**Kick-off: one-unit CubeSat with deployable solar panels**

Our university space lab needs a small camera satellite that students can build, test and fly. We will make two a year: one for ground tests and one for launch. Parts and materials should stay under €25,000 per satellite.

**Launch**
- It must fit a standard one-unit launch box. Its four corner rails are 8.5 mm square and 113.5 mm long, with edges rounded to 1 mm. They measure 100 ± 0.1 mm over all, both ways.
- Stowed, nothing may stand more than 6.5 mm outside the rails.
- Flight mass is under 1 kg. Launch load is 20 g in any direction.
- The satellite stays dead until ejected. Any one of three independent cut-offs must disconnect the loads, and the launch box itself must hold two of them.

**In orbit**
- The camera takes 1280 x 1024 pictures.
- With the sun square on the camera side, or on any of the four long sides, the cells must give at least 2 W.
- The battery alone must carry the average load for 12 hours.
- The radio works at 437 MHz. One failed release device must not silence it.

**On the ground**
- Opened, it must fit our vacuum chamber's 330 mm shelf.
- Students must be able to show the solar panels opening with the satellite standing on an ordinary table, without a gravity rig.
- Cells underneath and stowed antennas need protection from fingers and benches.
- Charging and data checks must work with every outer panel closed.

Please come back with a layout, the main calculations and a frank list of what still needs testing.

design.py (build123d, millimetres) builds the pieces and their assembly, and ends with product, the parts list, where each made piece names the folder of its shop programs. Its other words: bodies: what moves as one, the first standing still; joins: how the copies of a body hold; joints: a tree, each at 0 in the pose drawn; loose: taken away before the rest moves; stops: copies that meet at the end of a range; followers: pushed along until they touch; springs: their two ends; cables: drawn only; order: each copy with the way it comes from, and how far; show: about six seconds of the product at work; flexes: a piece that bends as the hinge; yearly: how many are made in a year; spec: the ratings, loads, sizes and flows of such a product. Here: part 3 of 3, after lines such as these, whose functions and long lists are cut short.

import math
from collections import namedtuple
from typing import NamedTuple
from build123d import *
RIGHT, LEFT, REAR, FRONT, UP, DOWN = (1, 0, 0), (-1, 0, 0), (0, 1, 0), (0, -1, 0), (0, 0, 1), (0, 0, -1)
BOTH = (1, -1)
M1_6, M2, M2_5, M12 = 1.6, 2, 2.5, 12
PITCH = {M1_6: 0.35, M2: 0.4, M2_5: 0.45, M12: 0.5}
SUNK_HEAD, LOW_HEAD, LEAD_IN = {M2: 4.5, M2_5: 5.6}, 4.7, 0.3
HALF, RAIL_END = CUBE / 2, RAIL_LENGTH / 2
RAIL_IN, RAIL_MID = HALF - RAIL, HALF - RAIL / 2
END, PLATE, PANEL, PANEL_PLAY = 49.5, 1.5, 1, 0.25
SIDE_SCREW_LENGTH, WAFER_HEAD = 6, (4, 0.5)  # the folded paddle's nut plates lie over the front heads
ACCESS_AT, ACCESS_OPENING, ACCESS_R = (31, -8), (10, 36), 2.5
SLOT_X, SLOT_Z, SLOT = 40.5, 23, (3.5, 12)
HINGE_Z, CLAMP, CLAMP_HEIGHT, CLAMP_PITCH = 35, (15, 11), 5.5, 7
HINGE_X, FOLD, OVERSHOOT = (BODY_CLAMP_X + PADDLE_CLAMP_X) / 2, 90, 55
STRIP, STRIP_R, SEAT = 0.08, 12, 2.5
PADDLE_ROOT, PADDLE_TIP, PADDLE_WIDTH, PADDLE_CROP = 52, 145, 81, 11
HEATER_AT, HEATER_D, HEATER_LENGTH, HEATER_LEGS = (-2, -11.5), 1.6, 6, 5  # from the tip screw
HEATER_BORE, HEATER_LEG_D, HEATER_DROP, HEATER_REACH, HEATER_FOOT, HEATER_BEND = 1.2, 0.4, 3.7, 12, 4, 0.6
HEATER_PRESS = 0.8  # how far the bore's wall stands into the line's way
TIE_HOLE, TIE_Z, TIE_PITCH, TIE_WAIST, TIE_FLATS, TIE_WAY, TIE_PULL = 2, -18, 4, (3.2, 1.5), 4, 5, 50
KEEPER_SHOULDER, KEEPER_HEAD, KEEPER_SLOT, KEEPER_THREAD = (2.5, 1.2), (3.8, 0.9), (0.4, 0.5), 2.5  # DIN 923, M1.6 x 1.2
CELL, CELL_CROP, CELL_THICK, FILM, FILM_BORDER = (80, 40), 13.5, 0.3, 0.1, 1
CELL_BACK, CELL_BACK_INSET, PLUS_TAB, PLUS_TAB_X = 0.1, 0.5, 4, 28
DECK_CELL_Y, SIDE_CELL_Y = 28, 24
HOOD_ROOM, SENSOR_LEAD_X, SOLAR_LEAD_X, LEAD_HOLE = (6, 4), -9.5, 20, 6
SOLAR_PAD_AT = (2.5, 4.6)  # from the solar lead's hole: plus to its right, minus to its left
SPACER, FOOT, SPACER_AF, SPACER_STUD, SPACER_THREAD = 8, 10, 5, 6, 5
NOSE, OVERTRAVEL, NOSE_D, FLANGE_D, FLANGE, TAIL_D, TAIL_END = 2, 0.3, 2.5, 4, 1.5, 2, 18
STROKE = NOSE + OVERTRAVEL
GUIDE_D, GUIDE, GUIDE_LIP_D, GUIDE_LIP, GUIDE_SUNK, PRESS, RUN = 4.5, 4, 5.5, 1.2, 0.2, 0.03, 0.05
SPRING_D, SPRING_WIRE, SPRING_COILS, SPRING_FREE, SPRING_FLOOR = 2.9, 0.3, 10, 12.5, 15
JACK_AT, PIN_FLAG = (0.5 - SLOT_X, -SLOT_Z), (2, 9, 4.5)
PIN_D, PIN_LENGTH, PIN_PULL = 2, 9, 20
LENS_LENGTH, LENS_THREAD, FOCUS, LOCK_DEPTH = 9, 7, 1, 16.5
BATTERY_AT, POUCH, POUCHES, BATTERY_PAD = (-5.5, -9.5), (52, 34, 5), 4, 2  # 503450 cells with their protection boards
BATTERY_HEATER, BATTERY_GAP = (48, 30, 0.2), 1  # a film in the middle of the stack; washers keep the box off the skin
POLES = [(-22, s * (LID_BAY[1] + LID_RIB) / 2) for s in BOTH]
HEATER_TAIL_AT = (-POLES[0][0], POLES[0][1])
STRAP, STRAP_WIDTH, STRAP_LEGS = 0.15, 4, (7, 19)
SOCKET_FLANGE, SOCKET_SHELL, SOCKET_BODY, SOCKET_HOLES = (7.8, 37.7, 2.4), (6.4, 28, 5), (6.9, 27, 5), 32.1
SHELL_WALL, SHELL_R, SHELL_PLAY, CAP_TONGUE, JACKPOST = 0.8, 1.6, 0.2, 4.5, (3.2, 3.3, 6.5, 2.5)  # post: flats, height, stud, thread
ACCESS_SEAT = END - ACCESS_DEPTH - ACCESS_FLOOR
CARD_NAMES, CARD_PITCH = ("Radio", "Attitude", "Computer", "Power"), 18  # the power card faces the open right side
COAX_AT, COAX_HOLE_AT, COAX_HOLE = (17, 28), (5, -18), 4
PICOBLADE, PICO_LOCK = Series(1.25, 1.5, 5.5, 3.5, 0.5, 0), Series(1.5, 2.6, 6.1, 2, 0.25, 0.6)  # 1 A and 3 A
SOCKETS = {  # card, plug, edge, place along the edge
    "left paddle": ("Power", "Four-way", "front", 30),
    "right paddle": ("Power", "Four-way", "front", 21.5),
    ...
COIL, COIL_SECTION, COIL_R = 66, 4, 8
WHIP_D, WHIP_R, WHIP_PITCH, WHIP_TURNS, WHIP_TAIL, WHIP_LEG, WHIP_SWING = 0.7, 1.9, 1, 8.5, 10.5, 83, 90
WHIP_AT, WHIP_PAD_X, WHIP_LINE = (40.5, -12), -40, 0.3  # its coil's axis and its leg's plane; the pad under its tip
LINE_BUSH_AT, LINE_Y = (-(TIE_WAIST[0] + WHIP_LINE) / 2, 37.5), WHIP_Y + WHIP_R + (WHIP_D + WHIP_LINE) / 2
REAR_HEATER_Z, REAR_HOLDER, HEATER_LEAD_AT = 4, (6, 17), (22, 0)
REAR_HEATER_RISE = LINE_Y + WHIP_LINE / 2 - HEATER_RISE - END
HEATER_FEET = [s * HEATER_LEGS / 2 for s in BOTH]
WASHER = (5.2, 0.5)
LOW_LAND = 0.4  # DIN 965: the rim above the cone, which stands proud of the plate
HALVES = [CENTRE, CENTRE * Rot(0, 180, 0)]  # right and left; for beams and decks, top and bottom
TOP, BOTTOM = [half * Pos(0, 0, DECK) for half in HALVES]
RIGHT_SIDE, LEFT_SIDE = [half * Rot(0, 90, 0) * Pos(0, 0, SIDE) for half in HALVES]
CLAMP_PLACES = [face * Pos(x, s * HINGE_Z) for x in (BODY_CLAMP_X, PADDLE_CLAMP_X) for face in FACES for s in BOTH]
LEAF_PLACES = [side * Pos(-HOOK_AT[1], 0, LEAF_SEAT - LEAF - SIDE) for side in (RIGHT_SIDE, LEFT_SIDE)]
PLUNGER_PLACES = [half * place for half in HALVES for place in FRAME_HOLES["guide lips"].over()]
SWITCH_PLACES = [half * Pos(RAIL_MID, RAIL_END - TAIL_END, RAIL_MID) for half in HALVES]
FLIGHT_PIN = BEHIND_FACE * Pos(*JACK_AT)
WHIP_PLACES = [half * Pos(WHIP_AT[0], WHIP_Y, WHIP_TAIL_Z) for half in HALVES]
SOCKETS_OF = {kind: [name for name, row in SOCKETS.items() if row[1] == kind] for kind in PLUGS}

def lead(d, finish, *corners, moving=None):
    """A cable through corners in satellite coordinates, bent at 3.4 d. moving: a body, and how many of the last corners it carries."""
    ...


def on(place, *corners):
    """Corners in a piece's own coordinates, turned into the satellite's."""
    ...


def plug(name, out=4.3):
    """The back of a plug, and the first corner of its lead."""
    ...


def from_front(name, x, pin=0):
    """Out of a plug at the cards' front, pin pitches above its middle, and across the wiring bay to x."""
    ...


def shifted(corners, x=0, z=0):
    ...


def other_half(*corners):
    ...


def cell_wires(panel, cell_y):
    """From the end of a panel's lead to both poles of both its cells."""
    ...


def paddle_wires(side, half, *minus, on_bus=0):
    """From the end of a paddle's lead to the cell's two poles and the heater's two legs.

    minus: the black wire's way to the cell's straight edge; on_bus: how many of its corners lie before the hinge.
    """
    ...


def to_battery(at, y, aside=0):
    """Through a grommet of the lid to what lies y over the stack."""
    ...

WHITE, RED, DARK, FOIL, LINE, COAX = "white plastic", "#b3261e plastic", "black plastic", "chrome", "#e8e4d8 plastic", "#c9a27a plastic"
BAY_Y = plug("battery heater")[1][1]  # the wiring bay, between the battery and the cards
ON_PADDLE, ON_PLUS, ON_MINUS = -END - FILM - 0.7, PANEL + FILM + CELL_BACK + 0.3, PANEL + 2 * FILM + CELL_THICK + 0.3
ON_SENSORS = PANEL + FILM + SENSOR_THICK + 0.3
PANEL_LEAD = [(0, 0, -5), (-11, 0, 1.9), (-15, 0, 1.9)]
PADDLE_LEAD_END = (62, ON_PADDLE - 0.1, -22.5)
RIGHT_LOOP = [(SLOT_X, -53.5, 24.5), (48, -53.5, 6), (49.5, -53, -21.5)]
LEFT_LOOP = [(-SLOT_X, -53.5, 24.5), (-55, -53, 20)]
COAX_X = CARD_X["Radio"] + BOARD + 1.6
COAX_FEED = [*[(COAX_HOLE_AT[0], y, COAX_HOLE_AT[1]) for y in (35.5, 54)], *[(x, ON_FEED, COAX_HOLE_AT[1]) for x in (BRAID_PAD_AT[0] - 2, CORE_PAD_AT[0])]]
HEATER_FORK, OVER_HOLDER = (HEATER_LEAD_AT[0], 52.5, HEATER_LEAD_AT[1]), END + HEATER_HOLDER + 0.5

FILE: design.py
ON_HEATER_LEG = END + REAR_HEATER_RISE - HEATER_DROP + HEATER_LEG_D / 2 + 0.1
WHIP_TIE = [(0, END + TIE_WAIST[1] / 2, LINE_BUSH_AT[1]), (0, LINE_Y + 0.05, -WHIP_AT[1]), (0, LINE_Y - HEATER_PRESS, REAR_HEATER_Z + HEATER_LENGTH / 2 + 0.1)]

# Supply
#   cells, 2.4 V: the two of a panel lie in parallel, 1 A; each panel and each paddle (0.5 A) has its own blocking diode
#   VSOL, 4.7 V: three boost converters track the power of top and bottom, left and right, and the paddles; they work from 0.5 V, so hot
#     cells still charge. On the bench the access port's 5 V feeds VSOL and VSYS, by a diode each, through a 3 A plug and a 2 A fuse
#   VSYS, 3.1 to 4.4 V, 1.4 A: a power-path charger feeds the loads first, also when the battery is flat or cold, and charges at up to 0.8 A
#   VBAT, 3.7 V, 3.8 Ah: four cells in parallel, each with its protection; two straps join them; a red and a black lead go to the power card's
#     3 A socket and its 2 A fuse, and a white one from the top cell's thermistor to the charger
#   VBUS carries all loads. Three inhibits lie in series between VSYS and VBUS, each with transistors of its own, so each alone cuts off
#     battery, sunlight and bench feed: upper rail switch, lower rail switch and flight pin. The upper switch also breaks the battery's plus,
#     and the lower one its minus (both ways, so nothing charges it)
#   GND: the screws of the backplane, the radio card and the feed boards bond it to the structure, which is the whips' ground plane
#   +3V6: step-down converter on the power card, shut off under 3.08 V; it feeds only the watchdog and the regulator
#   +3V3, 0.6 A: a regulator that drops 0.3 V, and folds its current back in a latch-up; computer, radio, camera, coils and sensors, over the
#     backplane. The watchdog cycles this rail if the computer is silent for five minutes; the computer resets the radios and the attitude
#     controller over the bus, and falls silent if that doesn't help
# Loads and sensors, with their share of an orbit; the cells give 0.3 A in the mean, and the loads take 0.18 A
#   computer, attitude controller and receiver, 39 mA, always
#   four burn heaters, 5 ohm, 0.7 A, once and one at a time: arming and firing transistors on the power card; paddle and antenna heater leads
#   battery heater, 15 ohm, 250 mA, 20%: thermostat on the power card, under 5 C; battery heater lead
#   three coils, 50 ohm, 66 mA, 30%: bridges on the attitude card; x, y and z coil leads
#   camera, 3.3 V, 100 mA, 5%: load switch and serial port of the attitude card; camera lead
#   light sensor and magnetometer, 2 mA: I2C through the attitude card; sensors lead
#   transmitter, 120 mA, 25%: radio card; a coaxial lead to each feed board, which takes its braid to the plate and matches the whip.
#     The other whip picks up +14 dBm of it, and a limiter passes no more than +3 to the receiver
# Each lead is two or four twisted wires, drawn as one cord up to its fork or its terminals
CABLES = [
    # the paddles' leads cross the hinge gaps wrapped in foil
    lead(1.5, FOIL, *plug("right paddle", 5.5), (34, -38, 23), (SLOT_X, -44, 24.5), *RIGHT_LOOP, PADDLE_LEAD_END, moving=("right paddle", 2)),
    lead(3.6, FOIL, *RIGHT_LOOP, moving=("right paddle", 1)),
    *paddle_wires("right", HALVES[0], RIGHT_LOOP[0], (54, ON_PADDLE, 25.5), on_bus=1),
    lead(1.5, FOIL, *plug("left paddle", 5.2), (-33, -19.2, 30), (-34, -38, 25.5), (-SLOT_X, -44, 24.5), *LEFT_LOOP, *other_half(PADDLE_LEAD_END), moving=("left paddle", 2)),
    lead(3.6, FOIL, *LEFT_LOOP, moving=("left paddle", 1)),
    *paddle_wires("left", HALVES[1], LEFT_LOOP[1], (-53.7, ON_PADDLE, 12), (-53.7, ON_PADDLE, -25.5)),
    # these five have service loops, so that they are plugged in with their panel held 50 off
    lead(1, WHITE, *from_front("right panel", 35), (35, 30, 14.5), (35, 30, 1), *on(RIGHT_SIDE, *PANEL_LEAD)),
    lead(1, WHITE, *plug("top panel", 4), (20, 36, 43), (12, 36, 43), (12, 0, 45), (SOLAR_LEAD_X, 0, 45), (SOLAR_LEAD_X, 0, HALF + FILM)),
    lead(1.2, WHITE, *plug("sensors", 4.5), (-2, 36, 43.5), (7, 36, 43.5), (7, 0, 44.5), (SENSOR_LEAD_X, 0, 44.5), (SENSOR_LEAD_X, 0, HALF + FILM)),
    lead(1, WHITE, *plug("bottom panel", 5), (20, 37, -44), (0, 37, -44), *on(BOTTOM, *PANEL_LEAD)),
    lead(1, RED, *plug("z coil", 7.5), (-13, -22, -47), (-21, -22, -47), (-21, COIL / 2 - COIL_SECTION, -47)),
    # these are led in from an open face once their unit is on
    lead(1, WHITE, *from_front("left panel", -24), (-34.5, BAY_Y, 1), (-34.5, -8, -1), *on(LEFT_SIDE, *PANEL_LEAD)),
    lead(1, RED, *plug("x coil", 3.8), (-40, 12, -40), (-40, 12, -COIL / 2)),
    lead(1, RED, *plug("y coil"), (-9.75, 46, 43.3), (-9.75, 46, COIL / 2)),
    *[lead(0.9, finish, *from_front("battery", -10, pin), *to_battery(pole, STRAP, aside))
      for finish, pin, pole, aside in ((RED, 1, POLES[0], 0.6), (WHITE, 0, POLES[1], 0.6), (DARK, -1, POLES[1], -0.6))],
    *[lead(0.9, finish, *shifted(plug("battery heater"), z=s * PICOBLADE.pitch), *to_battery(HEATER_TAIL_AT, BATTERY_HEATER[2], 0.6 * s)) for finish, s in zip((RED, WHITE), BOTH)],
    lead(1, WHITE, *from_front("flight pin", -36.5), (-36.5, -28, -15.5), (-36.5, -39, -15.5), (JACK_AT[0], -44, -15.5), (JACK_AT[0], -44, JACK_AT[1] + 3.5)),
    lead(1, WHITE, *plug("upper switch"), (32, 33, RAIL_MID), (RAIL_IN - 1.65, 33, RAIL_MID)),
    lead(1, WHITE, *plug("lower switch", 3.5), (-27, 28, -42.5), (-35, 33, -RAIL_MID), (1.65 - RAIL_IN, 33, -RAIL_MID)),
    lead(1.2, RED, *plug("antenna heater", 6.5), (HEATER_LEAD_AT[0], 43, 45.5), (HEATER_LEAD_AT[0], 43, HEATER_LEAD_AT[1]), HEATER_FORK),
    *[lead(0.5, RED, HEATER_FORK, (HEATER_FORK[0] - 3.5, OVER_HOLDER, z), (HEATER_REACH - 1, OVER_HOLDER, z), (HEATER_REACH - 2, ON_HEATER_LEG, z))
      for z in [s * REAR_HEATER_Z + foot for s in BOTH for foot in HEATER_FEET]],  # soldered at the legs' roots, so that they stay springy
    lead(1.2, WHITE, *plug("camera", 6.3), (-13, 2, 45.3), (-13, -21, 45.3), (-13, -21, 14.8), (0.5, -21, 14.8), (0.5, -21, 19)),
    lead(1.2, WHITE, *plug("access", 6), (7.5, -24, -45), (ACCESS_AT[0], -24, -32), (ACCESS_AT[0], -28, -18), (ACCESS_AT[0], SOCKET_FLANGE[2] + SOCKET_BODY[2] - ACCESS_SEAT, -18)),
    lead(1.1, COAX, (COAX_X, 9, -COAX_AT[1]), (COAX_X, 35.5, -COAX_AT[1]), *COAX_FEED),
    lead(1.1, COAX, (COAX_X, 9, COAX_AT[1]), (COAX_X, 35.5, COAX_AT[1]), *other_half(*COAX_FEED)),
    # each cell's plus and minus
    *cell_wires(RIGHT_SIDE, SIDE_CELL_Y), *cell_wires(LEFT_SIDE, SIDE_CELL_Y), *cell_wires(BOTTOM, DECK_CELL_Y),
    *[lead(0.6, finish, *on(TOP, (SOLAR_LEAD_X + way * SOLAR_PAD_AT[0], s * SOLAR_PAD_AT[1], ON_SENSORS), (SOLAR_LEAD_X + 4 * way, 7.2 * s, ON_SENSORS + 0.1), (x, y * s, z)))
      for finish, way, (x, y, z) in ((RED, 1, (PLUS_TAB_X, 7.6, ON_PLUS)), (DARK, -1, (10, 7.8, ON_MINUS))) for s in BOTH],
    # the line that holds both whips: hitched to a tie bush at each end, over both legs, and pressed down between them by the two heaters
    lead(WHIP_LINE, LINE, *WHIP_TIE, *other_half(*WHIP_TIE[::-1])),
]


# ---------------------------------------------------------------- product

def copies(name, *numbers):
    """copies("Pin", 3) is Pin-3; copies("Pin", 1, 4) is Pin-1 to Pin-4."""
    return [f"{name}-{n}" for n in range(numbers[0], numbers[-1] + 1)]


def put(names, way=None, travel=None):
    return {"put": names, **({"from": list(way), "travel": travel or 130} if way else {})}


def made(name, material, finish, **more):
    return {name: {"folder": name.lower().replace(" ", "_"), "material": material, "finish": finish, **more}}


def bought(name, material, finish, grams, **more):
    return {"bought": name, "material": material, "finish": finish, "grams": grams, **more}


def stainless(standard, *names):
    return {name: {"bought": standard, "material": "stainless steel 304", "finish": "stainless steel"} for name in names}


def thread(male, d, z0, z1):
    return {"male": male, "d": d, "pitch": PITCH[d], "from": [0, 0, z0], "to": [0, 0, z1]}


def spacer_threads(d, length, stud, depth):
    return [thread(True, d, 0, -stud), thread(False, d, length, length - depth)]


def hex_spacer(length):
    return bought(f"hexagon spacer M2.5 x {length}, male-female", "brass C360", "nickel", length * 0.15, threads=spacer_threads(M2_5, length, SPACER_STUD, SPACER_THREAD))


def cells_on(numbers, way):
    return [put(copies("Cell film", *numbers), way), *[put([f"Solar cell-{n}", f"Cell tabs-{n}", f"Cell back-{n}"], way) for n in range(numbers[0], numbers[-1] + 1)]]


def coil_on(n, inward, outward):
    pair = (2 * n - 1, 2 * n)
    return [put([f"Attitude coil-{n}"], inward), put(copies("Coil holder", *pair), inward), put(copies("Coil screw", *pair), outward)]


def frame_steps(n, inward):
    pair = (2 * n - 1, 2 * n)
    return {"group": f"frame {n}", "steps": [
        put([f"Side frame-{n}"]), put([f"Rail switch-{n}", f"Switch button-{n}"], inward), put([f"Switch screw-{n}"], inward),
        put([f"Tie spring-{n}"], inward), put(copies("Tie spring screw", *pair), inward), put([f"Keeper screw-{n}"], inward),
        *[put(copies(name, *pair), REAR) for name in ("Plunger spring", "Plunger", "Plunger guide")],
    ]}


def cone_on(n, inward, outward):
    return [put([f"Locating cone-{n}"], outward), put([f"Cone screw-{n}"], inward)]


def connector(name, part):
    kind = SOCKETS[name][1]
    return f"{kind} {part}-{SOCKETS_OF[kind].index(name) + 1}"


def sockets_on(card):
    return [connector(name, "socket") for name, row in SOCKETS.items() if row[0] == card]


def plug_in(*names):
    """Plugs at one edge of the cards, each from the face that is still open there."""
    plugs, edge = [connector(name, "plug") for name in names], SOCKETS[names[0]][2]
    return {"put": plugs, "path": [[0, -4, 0], [60, 0, 0]]} if edge == "front" else put(plugs, UP if edge == "top" else DOWN)


def card_steps(n, name):
    pair = (2 * n - 1, 2 * n)
    parts = sockets_on(name) or ["Radio shield-1", *copies("Coax socket", 1, 2)]
    return {"group": name, "steps": [
        put([f"{name} card-1"]), put([f"Bus header-{n}", *parts], RIGHT), put(copies("Card bracket", *pair), RIGHT), put(copies("Card screw", *pair), LEFT),
        *[put(copies("Coax plug", 1, 2), RIGHT)] * (name == "Radio"),
    ]}


def heater_parts(n):
    return [f"Heater-{n}", *copies("Spring leg", 2 * n - 1, 2 * n)]


def paddle_parts(n):
    """The pieces of the right (1) or the left (2) paddle, in the order in which they go on, and the side that each comes from."""
    pair, clamps = (2 * n - 1, 2 * n), (2 * n + 3, 2 * n + 4)
    return [
        put([f"Paddle-{n}"]), put([f"Paddle film-{n}"], REAR), put([f"Tie hook-{n}"], REAR), put(copies("Hook screw", *pair), FRONT),
        *cells_on((8 + n,), FRONT), put([f"Upper foil-{n}", f"Lower foil-{n}"], FRONT),
        put(copies("Tape strip", 3 * n - 2, 3 * n - 1), UP), put(copies("Tape strip", 3 * n), FRONT),
        put([f"@heater {n}"], REAR), put([f"Tie bush-{n}"], FRONT), put([f"Heater nut-{n}"], REAR), put([f"Bush screw-{n}"], FRONT),
        put(copies("Nut plate", *pair), REAR), put(copies("Clamp seat", *clamps), FRONT), put(copies("Hinge strip", *pair), FRONT),
        put(copies("Clamp block", *clamps), FRONT), put(copies("Clamp screw", 4 * n + 5, 4 * n + 8), FRONT),
    ]


def paddle_body(n):
    """The hinge strips are clamped to bus and paddle alike, and are counted to the bus"""
    return [name for step in paddle_parts(n) for name in step["put"] if not name.startswith(("Hinge strip", "@"))] + [f"Heater holder-{n}", *heater_parts(n)]


ALLOY, BRIGHT, MATT, AMBER = "aluminium 6061-T6", "aluminium", "#b5b2a7 anodised aluminium", "#d9861c plastic"
BLACK = "#161618 anodised aluminium"
LAMINATE = "phenolic laminate"
SOLAR_CELL = "triple-junction solar cell 80 x 40, 2.4 V 0.5 A, with cover glass and tabs"
BURN_WIRE = "nichrome burn-wire heater on spring legs, 5 ohm 3.7 V 2.7 W"
LENS = "board lens M12 x 0.5, 8 mm f/1.8, back focus 4"
PIN_JACK = "remove-before-flight jack switch 12 V 0.1 A, with its flagged 2 mm pin"
MICROSWITCH = "long-stroke microswitch 12 V 0.1 A, normally closed, with mounting ear"
SEMS = bought("socket cap screw M2.5 x 6 with captive washer", "stainless steel 304", "stainless steel", 0.55, threads=[thread(True, M2_5, 0, WASHER[1] - 6)])
SIDE_NAMES = ("right", "left")
BUTTON_NAMES = ("upper switch", "lower switch")
PLUNGER_NAMES = ("upper switch plunger", "lower separation plunger", "lower switch plunger", "upper separation plunger")


def where(place):
    return list(place.position)


product = {
    "name": "One-unit CubeSat with two deployable solar paddles",
    "yearly": 2,
    "pieces": {
        **made("Side frame", ALLOY, MATT),
        **made("Front beam", ALLOY, BRIGHT), **made("Card beam", ALLOY, BRIGHT),
        **made("Front plate", ALLOY, BRIGHT), **made("Rear plate", ALLOY, BRIGHT),
        **made("Top panel", ALLOY, BRIGHT), **made("Bottom panel", ALLOY, BRIGHT),
        **made("Right panel", ALLOY, BRIGHT), **made("Left panel", ALLOY, BRIGHT),
        **made("Cell film", "PET", AMBER), **made("Sensor film", "PET", AMBER),
        **made("Rest pad", "rubber FKM", "black rubber"),
        **made("Sensor board", "FR4", "#d2a23a plastic"), **made("Sensor hood", ALLOY, "#d98f35 anodised aluminium"),
        **made("Paddle", ALLOY, BRIGHT), **made("Tie hook", ALLOY, MATT), **made("Tie bush", "brass C360", "brass"),
        **made("Tie spring", "stainless spring steel 301", "stainless steel", flexible=True), **made("Locating cone", "brass C360", "brass"),
        **made("Paddle film", "PET", AMBER), **made("Tape strip", "PET", AMBER),
        **made("Upper foil", "PET", "chrome"), **made("Lower foil", "PET", "chrome"),
        **made("Hinge strip", "stainless spring steel 301", "stainless steel", flexible=True),
        **made("Clamp seat", ALLOY, BRIGHT), **made("Clamp block", ALLOY, BRIGHT), **made("Nut plate", ALLOY, BRIGHT),
        **made("Heater holder", LAMINATE, "#8a5a22 plastic"), **made("Brass bush", "brass C360", "brass"),
        **made("Plunger", "stainless steel 303", "stainless steel"), **made("Plunger guide", "phosphor bronze", "bronze"),
        **made("Plunger spring", "stainless steel 304", "stainless steel"),
        **made("Camera holder", ALLOY, BLACK),
        **made("Battery box", ALLOY, BRIGHT), **made("Battery lid", ALLOY, BRIGHT), **made("Battery pad", "foam", "grey foam"),
        **made("Battery liner", "PET", AMBER),
        **made("Battery strap", "nickel silver", "nickel"),
        **made("Backplane", "FR4", "green plastic"),
        **{name: piece for card in CARD_NAMES for name, piece in made(f"{card} card", "FR4", "green plastic").items()},
        **made("Card bracket", ALLOY, BRIGHT), **made("Radio shield", "nickel silver", "nickel"),
        **made("Coil holder", "acetal (POM)", "#2f7fc1 plastic"),
        **made("Antenna insulator", LAMINATE, "#8a5a22 plastic"), **made("Antenna whip", "stainless spring steel 301", "silver", flexible=True),
        **made("Feed board", "FR4", "green plastic"), **made("Antenna heater holder", LAMINATE, "#8a5a22 plastic"),
        **made("Bottom guard", "acrylic", "clear"), **made("Rear guard", "acrylic", "clear"), **made("Guard wall", "acrylic", "clear"),
        **made("Amber tape", "PET", AMBER),
        **made("Rail shim", "stainless steel 304", "stainless steel"),
        "Solar cell": bought(SOLAR_CELL, "glass", "#100e12 plastic", 3.2),
        "Cell tabs": bought(SOLAR_CELL, "copper", "silver", 0.1), "Cell back": bought(SOLAR_CELL, "copper", "silver", 0.2),
        "Heater": bought(BURN_WIRE, "stainless steel 304", "#9c4a22 plastic", 0.03),
        "Spring leg": bought(BURN_WIRE, "stainless spring steel 301", "stainless steel", 0.02),
        "Rail switch": bought(MICROSWITCH, "PBT-GF30", "black plastic", 0.6),
        "Switch button": bought(MICROSWITCH, "acetal (POM)", "red plastic", 0.02),
        "Flight pin switch": bought(PIN_JACK, "PBT-GF30", "black plastic", 0.6),
        "Flight pin": bought(PIN_JACK, "PBT-GF30", AMBER, 0.2),
        "Lens barrel": bought(LENS, ALLOY, BLACK, 12, threads=[thread(True, M12, 0, -LENS_THREAD)]),
        "Lens glass": bought(LENS, "glass", "#3a2c38 glass", 4),
        "Camera module": bought("serial JPEG camera module 1280 x 1024, 3.3 V 0.3 W", "FR4", "green plastic", 4),
        "Battery cell": {"bought": "lithium polymer cell 503450, 3.7 V 940 mAh, with protection and thermistor", "finish": "silver", "grams": 19},
        "Battery heater": bought("polyimide film heater 15 ohm 3.7 V 0.9 W, with thermistor and thermal fuse", "PET", AMBER, 0.5),
        "Battery washer": bought("glass-epoxy insulating washer 2.2 x 6 x 1", "FR4", "#b9c79a plastic", 0.05),
        "Access socket": bought("Micro-D socket MIL-DTL-83513, 37 ways, 3 A, rear mount", "aluminium 6061-T6", "nickel", 5),
        "Access cap": bought("metal cap plug for a 37-way Micro-D socket", "aluminium 6061-T6", "#77757a anodised aluminium", 7),
        "Jackpost": bought("Micro-D jackpost M2 for a 1.6 panel", "stainless steel 303", "stainless steel", 0.3, threads=spacer_threads(M2, *JACKPOST[1:])),
        "Bus socket": bought("socket strip 2 x 12, 2.54 pitch, 3 A", "PBT-GF30", "black plastic", 2.2),
        "Bus header": bought("right-angle pin header 2 x 12, 2.54 pitch, 3 A", "PBT-GF30", "black plastic", 2),
        "Coax socket": bought("U.FL board socket, 50 ohm", "brass C260", "gold", 0.02),
        "Coax plug": bought("U.FL plug for 1.13 mm coaxial cable, 50 ohm", "brass C260", "gold", 0.05),
        "Two-way socket": bought("PicoBlade 53048 header, 2 ways, 1 A", "PA6", "#eee8d5 plastic", 0.1),
        "Two-way plug": bought("PicoBlade 51021 plug, 2 ways, 1 A", "PA6", "white plastic", 0.05),
        "Four-way socket": bought("PicoBlade 53048 header, 4 ways, 1 A", "PA6", "#eee8d5 plastic", 0.16),
        "Four-way plug": bought("PicoBlade 51021 plug, 4 ways, 1 A", "PA6", "white plastic", 0.09),
        "Five-way socket": bought("PicoBlade 53048 header, 5 ways, 1 A", "PA6", "#eee8d5 plastic", 0.19),
        "Five-way plug": bought("PicoBlade 51021 plug, 5 ways, 1 A", "PA6", "white plastic", 0.11),
        "Battery socket": bought("Pico-Lock 504050 header, 3 ways, 3 A", "PA6", "black plastic", 0.14),
        "Battery plug": bought("Pico-Lock 504051 plug, 3 ways, 3 A", "PA6", "black plastic", 0.08),
        "Charge socket": bought("Pico-Lock 504050 header, 4 ways, 3 A", "PA6", "black plastic", 0.17),
        "Charge plug": bought("Pico-Lock 504051 plug, 4 ways, 3 A", "PA6", "black plastic", 0.1),
        "Attitude coil": bought("self-bonded air coil 66 x 66, 50 ohm, 3.3 V", "copper", "copper", 20),
        "Grommet": bought("silicone grommet for a 4 mm hole in 1.5 sheet", "silicone", "white rubber", 0.06),
        "Guard spacer": hex_spacer(SPACER), "Guard foot": hex_spacer(FOOT),
        # Every screw that flies goes in with thread locker; those of the guards go in dry
        "Deck screw": SEMS, "Camera screw": SEMS,
        "Rear plate screw": bought("countersunk screw DIN 965 M2.5 x 6", "stainless steel 304", "stainless steel", 0.28, threads=[thread(True, M2_5, (M2_5 - LOW_HEAD) / 2, LOW_LAND - 6)]),
        "Side screw": bought("wafer head screw M2 x 6, head 4 x 0.5", "stainless steel 304", "stainless steel", 0.16, threads=[thread(True, M2, 0, -SIDE_SCREW_LENGTH)]),
        "Keeper screw": bought("slotted shoulder screw DIN 923 M1.6 x 1.2", "stainless steel 303", "stainless steel", 0.16, threads=[thread(True, M1_6, 0, -KEEPER_THREAD)]),
        **stainless("ISO4762 M2.5x16", "Front beam screw"), **stainless("ISO4762 M2.5x10", "Card beam screw"),
        **stainless("ISO4762 M2.5x6", "Backplane screw"), **stainless("ISO4026 M2.5x8", "Focus screw"),
        **stainless("ISO10642 M2.5x12", "Rail screw"), **stainless("ISO10642 M2.5x10", "Clamp screw"), **stainless("ISO10642 M2x4", "Hook screw"),
        **stainless("ISO7045 M2x6", "Coil screw", "Heater screw"), **stainless("ISO7045 M2x5", "Tie spring screw"),
        **stainless("ISO7045 M2x4", "Cone screw"), **stainless("ISO7045 M2x8", "Insulator screw"),
        **stainless("ISO4032 M2", "Sensor nut", "Heater nut", "Jackpost nut"), **stainless("ISO4762 M2x4", "Sensor screw"),
        **stainless("ISO4762 M2x5", "Switch screw", "Module screw"),
        **stainless("ISO4762 M2x6", "Lid screw", "Card screw"),
        **stainless("ISO4762 M2x8", "Bush screw", "Bracket screw"), **stainless("ISO4762 M2x10", "Battery screw"),
    },
    "bodies": {
        "bus": ["Side frame-1"],
        **{f"{side} paddle": paddle_body(n) for n, side in enumerate(SIDE_NAMES, 1)},
        **{f"{side} whip": [f"Antenna whip-{n}"] for n, side in enumerate(SIDE_NAMES, 1)},
        "flight pin": ["Flight pin-1"],
        **{name: [f"Plunger-{n}"] for n, name in enumerate(PLUNGER_NAMES, 1)},
        **{name: [f"Switch button-{n}"] for n, name in enumerate(BUTTON_NAMES, 1)},
    },
    "joins": [
        *[[f"Cell film-{n}", base, "glue"] for n, base in enumerate([*[f"{name} panel-1" for name in ("Top", "Bottom", "Right", "Left") for _ in BOTH], *copies("Paddle", 1, 2)], 1)],
        *[[f"{part}-{n}", f"Cell film-{n}", "glue"] for part in ("Solar cell", "Cell back", "Cell tabs") for n in range(1, 11)],
        *[[f"Attitude coil-{n}", wall, "glue"] for n, wall in enumerate(("Left panel-1", "Rear plate-1", "Bottom panel-1"), 1)],
        *[[f"{name}-{n}", f"Paddle-{n}", "glue"] for name in ("Upper foil", "Lower foil", "Paddle film", "Heater holder") for n in (1, 2)],
        *[[f"Tape strip-{n}", base, "glue"] for n, base in enumerate(["Paddle-1", "Paddle-1", "Lower foil-1", *["Paddle-2"] * 3], 1)],
        *[[f"Rest pad-{n}", base, "glue"] for n, base in enumerate([*["Right panel-1"] * 4, *["Left panel-1"] * 4, *["Rear plate-1"] * 2], 1)],
        *[[f"Antenna whip-{n}", f"Feed board-{n}", "solder"] for n in (1, 2)],
        *[[washer, "Battery box-1", "glue"] for washer in copies("Battery washer", 1, 4)], ["Battery heater-1", "Battery cell-2", "glue"],
        ["Battery liner-1", "Battery box-1", "glue"], ["Battery liner-1", "Battery cell-1", "glue"], ["Battery liner-2", f"Battery cell-{POUCHES}", "glue"],
        *[[leg, holder, "glue"] for n, holder in enumerate([*copies("Heater holder", 1, 2), *["Antenna heater holder-1"] * 2], 1) for leg in heater_parts(n)[1:]],
        *[[leg, f"Heater-{n}", "crimp"] for n in range(1, 5) for leg in heater_parts(n)[1:]],
        ["Lens glass-1", "Lens barrel-1", "glue"], ["Sensor hood-1", "Sensor board-1", "glue"],
        ["Amber tape-1", "Guard spacer-4", "glue"], ["Amber tape-2", "Bottom guard-1", "glue"],
        *[[wall, "Rear guard-1", "glue"] for wall in copies("Guard wall", 1, 4)],
        *[[f"Plunger guide-{n}", f"Side frame-{(n + 1) // 2}", "press"] for n in range(1, 5)],
        *[[f"Grommet-{n}", "Battery lid-1" if n < 4 else "Rear plate-1", "snap"] for n in range(1, 7)],
        # the straps are spot welded to the cells' tabs and lie on the tape round their protection boards, neither of which is drawn
        *[[strip, cell, "solder"] for strip in copies("Battery strap", 1, 2) for cell in copies("Battery cell", 1, POUCHES)],
        ["Access cap-1", "Access socket-1", "press"],  # pushed on by hand and held by its contacts
        ["Radio shield-1", "Radio card-1", "solder"],
        *[[f"Bus socket-{n}", "Backplane-1", "solder"] for n in range(1, 5)],
        *[[f"Bus header-{n}", f"{card} card-1", "solder"] for n, card in enumerate(CARD_NAMES, 1)],
        *[[socket, f"{card} card-1", "solder"] for card in CARD_NAMES for socket in sockets_on(card)],
        # the plugs go in by hand and hold by a friction lock or a latch, the coaxial ones by a snap ring
        *[[socket.replace("socket", "plug"), socket, "press"] for card in CARD_NAMES for socket in sockets_on(card)],
        *[join for n in (1, 2) for join in ([f"Coax socket-{n}", "Radio card-1", "solder"], [f"Coax plug-{n}", f"Coax socket-{n}", "press"])],
    ],
    "joints": [
        # A paddle has no pin, and swings past straight before it locks. Both of its strips bend alike, though one is named
        *[{"name": f"{side} paddle", "type": "hinge", "on": "bus", "moves": f"{side} paddle", "at": where(half * Pos(HINGE_X, -HALF, 0)),
           "axis": [0, 0, s], "range": [-OVERSHOOT, FOLD], "flexes": f"Hinge strip-{2 * n - 1}"} for n, (side, half, s) in enumerate(zip(SIDE_NAMES, HALVES, BOTH), 1)],
        # A whip's leg turns about its coil, which unwinds; its tail stays on the feed board, though it is counted to the leg
        *[{"name": f"{side} whip", "type": "hinge", "on": "bus", "moves": f"{side} whip", "at": where(root), "axis": [0, 0, -s],
           "range": [0, WHIP_SWING], "flexes": f"Antenna whip-{n}"} for n, (side, root, s) in enumerate(zip(SIDE_NAMES, WHIP_PLACES, BOTH), 1)],
        *[{"name": name, "type": "slide", "on": "bus", "moves": name, "at": where(at), "axis": list(FRONT), "range": [0, STROKE]}
          for name, at in zip(PLUNGER_NAMES + BUTTON_NAMES, PLUNGER_PLACES + SWITCH_PLACES)],
        {"name": "flight pin", "type": "slide", "on": "bus", "moves": "flight pin", "at": where(FLIGHT_PIN), "axis": list(FRONT), "range": [0, PIN_PULL], "loose": True},
    ],
    "followers": [{"joint": name, "between": [f"Switch button-{n}", f"Plunger-{2 * n - 1}"], "toward": -1} for n, name in enumerate(BUTTON_NAMES, 1)],
    "stops": [
        *[{"joint": f"{side} paddle", "at": FOLD, "between": [f"Paddle-{n}", f"Rest pad-{4 * n - 2}"]} for n, side in enumerate(SIDE_NAMES, 1)],
        *[{"joint": name, "at": at, "between": [f"Plunger-{n}", stop]} for n, name in enumerate(PLUNGER_NAMES, 1) for at, stop in ((0, f"Plunger guide-{n}"), (STROKE, f"Side frame-{(n + 1) // 2}"))],
    ],
    "springs": [
        *[{"copy": f"Hinge strip-{k + 1}", "from": ["bus", where(CLAMP_PLACES[k] * Pos(-CLAMP[0] / 2, 0, SEAT))],
           "to": [f"{SIDE_NAMES[k // 2]} paddle", where(CLAMP_PLACES[k + 4] * Pos(CLAMP[0] / 2, 0, SEAT))]} for k in range(4)],
        *[{"copy": f"Plunger spring-{n}", "from": ["bus", where(at * Pos(0, 0, -SPRING_FLOOR))], "to": [name, where(at * Pos(0, 0, -GUIDE - FLANGE))]}
          for n, (name, at) in enumerate(zip(PLUNGER_NAMES, PLUNGER_PLACES), 1)],
    ],
    "cables": CABLES,
    "order": [
        frame_steps(1, LEFT), put(["@frame 1"]),
        put([*copies("Front beam", 1, 2), *copies("Card beam", 1, 2)], LEFT), put([*copies("Front beam screw", 1, 2), *copies("Card beam screw", 1, 2)], RIGHT),
        frame_steps(2, RIGHT), put(["@frame 2"], LEFT), put([*copies("Front beam screw", 3, 4), *copies("Card beam screw", 3, 4)], LEFT),
        *[card_steps(n, name) for n, name in enumerate(CARD_NAMES, 1)],
        {"group": "backplane", "steps": [put(["Backplane-1"]), put(copies("Bus socket", 1, 4), FRONT)]},
        *[{"group": f"antenna {n}", "steps": [put([f"Antenna insulator-{n}"]), put([f"Antenna whip-{n}"], way)]} for n, way in ((1, UP), (2, DOWN))],
        {"group": "antenna heaters", "steps": [put(["Antenna heater holder-1"]), *[put(heater_parts(n), LEFT) for n in (3, 4)]]},
        {"group": "core", "steps": [
            put(["Rear plate-1"]), put(copies("Grommet", 4, 6), REAR), *coil_on(2, FRONT, REAR),
            put(["@antenna heaters"], REAR), put(copies("Heater screw", 1, 2), REAR),
            put([*copies("Tie bush", 3, 4), *copies("Rest pad", 9, 10), *copies("Feed board", 1, 2)], REAR), put(copies("Bush screw", 3, 4), REAR),
            put(["@antenna 1"], REAR), put(["@antenna 2"], REAR), put(copies("Insulator screw", 1, 4), REAR),
            put(["@backplane"], FRONT), put(copies("Backplane screw", 1, 4), FRONT), *[put([f"@{name}"], FRONT) for name in CARD_NAMES],
        ]},
        put(["@core"], REAR), put(copies("Rear plate screw", 1, 6), REAR), put(copies("Bracket screw", 1, 8), FRONT),
        plug_in("upper switch", "antenna heater", "y coil"), plug_in("lower switch"),
        {"group": "camera", "steps": [
            put(["Camera holder-1"]), put(["Lens barrel-1", "Lens glass-1"], FRONT),
            put(["Camera module-1"], REAR), put(copies("Module screw", 1, 4), REAR), put(["Focus screw-1"], UP),
        ]},
        {"group": "cells", "steps": [
            put(["Battery cell-1"]), put(["Battery cell-2"], REAR), put(["Battery heater-1"], REAR),
            *[put([name], LEFT) for name in (*copies("Battery cell", 3, POUCHES), "Battery liner-2")], put(copies("Battery strap", 1, 2), LEFT),
        ]},
        {"group": "lid", "steps": [put(["Battery lid-1"]), put(copies("Grommet", 1, 3), REAR)]},
        {"group": "battery", "steps": [
            put(["Battery box-1"]), put(copies("Battery washer", 1, 4), FRONT),
            *[put([name], REAR) for name in ("Battery liner-1", "@cells", "Battery pad-1", "@lid")], put(copies("Lid screw", 1, 4), REAR),
        ]},
        {"group": "front", "steps": [
            put(["Front plate-1"]), put(["Access socket-1"], REAR), put(copies("Jackpost", 1, 2), FRONT), put(copies("Jackpost nut", 1, 2), REAR),
            put(["Flight pin switch-1", "Flight pin-1"], REAR), put(["Switch screw-3"], REAR),
            put(["@camera"], REAR), put(copies("Camera screw", 1, 4), FRONT),
            put(["@battery"], REAR), put(copies("Brass bush", 1, 4), FRONT), put(copies("Battery screw", 1, 4), FRONT),
        ]},
        put(["@front"], FRONT), put(copies("Rail screw", 1, 2), RIGHT), put(copies("Rail screw", 3, 4), LEFT),
        put(["Rail shim-1", "Rail shim-4"], UP), put(copies("Rail shim", 2, 3), DOWN),  # the rail screws are tightened once the shims are in
        plug_in("camera"), plug_in("access"), plug_in("flight pin", "battery heater"),
        {"group": "left side", "steps": [put(["Left panel-1"]), *cells_on((7, 8), LEFT), put(copies("Rest pad", 5, 8), LEFT), *cone_on(2, RIGHT, LEFT), *coil_on(1, RIGHT, LEFT)]},
        put(["@left side"], LEFT), put(copies("Side screw", 5, 8), LEFT), plug_in("left panel"), plug_in("x coil"),
        put(copies("Clamp seat", 1, 4), FRONT),
        *[{"group": f"heater {n}", "steps": [put([f"Heater holder-{n}"]), put(heater_parts(n), way)]} for n, way in ((1, RIGHT), (2, LEFT))],

        *[step for n in (1, 2) for step in ({"group": f"paddle {n}", "steps": paddle_parts(n)}, put([f"@paddle {n}"], FRONT))],
        put(copies("Clamp block", 1, 4), FRONT), put(copies("Clamp screw", 1, 8), FRONT),
        plug_in("left paddle", "right paddle"),  # their plugs pass the front plate's slots
        # the last three panels are held ajar on their service loops while they are plugged in
        {"group": "top", "steps": [
            put(["Top panel-1"]), *cells_on((1, 2), UP), put(["Sensor film-1"], UP), put(["Sensor board-1"], UP),
            put(copies("Sensor screw", 1, 4), UP), put(copies("Sensor nut", 1, 4), DOWN), put(["Sensor hood-1"], UP),
        ]},
        plug_in("sensors", "top panel"), put(["@top"], UP), put(copies("Deck screw", 1, 6), UP),
        {"group": "bottom", "steps": [put(["Bottom panel-1"]), *cells_on((3, 4), DOWN), *coil_on(3, UP, DOWN)]},
        plug_in("bottom panel", "z coil"), put(["@bottom"], DOWN), put(copies("Deck screw", 7, 12), DOWN),
        {"group": "right side", "steps": [put(["Right panel-1"]), *cells_on((5, 6), RIGHT), put(copies("Rest pad", 1, 4), RIGHT), *cone_on(1, LEFT, RIGHT)]},
        plug_in("right panel", "battery"),  # the battery last, with the flight pin in
        {"put": ["@right side"], "path": [[9, 0, 0], [0, 10, 0], [60, 0, 0]]}, put(copies("Side screw", 1, 4), RIGHT), put(["Access cap-1"], FRONT),
        {"group": "rear guard", "steps": [put(["Rear guard-1"]), put(copies("Guard wall", 1, 4), FRONT)]},
        put(copies("Guard spacer", 5, 8), REAR), put(["@rear guard"], REAR), put(copies("Guard foot", 5, 8), REAR),
        put(copies("Guard spacer", 1, 4), DOWN), put(["Bottom guard-1"], DOWN), put(copies("Guard foot", 1, 4), DOWN),
        put(["Amber tape-2"], FRONT), put(["Amber tape-1"], FRONT),
    ],
    "show": [
        {"move": {"right paddle": FOLD, "left paddle": FOLD, **dict.fromkeys(PLUNGER_NAMES, NOSE)}, "seconds": 1.5},  # stowed in the launch box
        {"move": {"flight pin": PIN_PULL}, "seconds": 0.4},
        {"move": dict.fromkeys(PLUNGER_NAMES, 0), "seconds": 0.5},  # ejected
        *[{"move": {f"{side} paddle": angle}, "seconds": seconds} for side in SIDE_NAMES for angle, seconds in ((-OVERSHOOT, 0.7), (0, 0.3))],
        {"move": {"right whip": WHIP_SWING, "left whip": WHIP_SWING}, "seconds": 1.5},
    ],
    "spec": {
        "size": [2 * PADDLE_TIP, None, None],
        "grams": 1005,  # an estimate: a little under the class's limit of 1 kg, and 70 g of guards
        "volts": 3.7,
        "hot": {**dict.fromkeys(copies("Heater", 1, 4), 300), "Battery heater-1": 15},  # the burn wires for two seconds, once: the line melts at 145
        "loads": [
            *[{"on": name, "newtons": newtons, "way": list(DOWN)} for name, newtons in (("Battery box-1", 26), ("Camera holder-1", 14))],  # 20 g at launch
            *[{"on": f"Tie spring-{n}", "newtons": TIE_PULL, "way": list(way), "at": where(at)} for n, (way, at) in enumerate(zip((RIGHT, LEFT), LEAF_PLACES), 1)],
        ],
    },
}
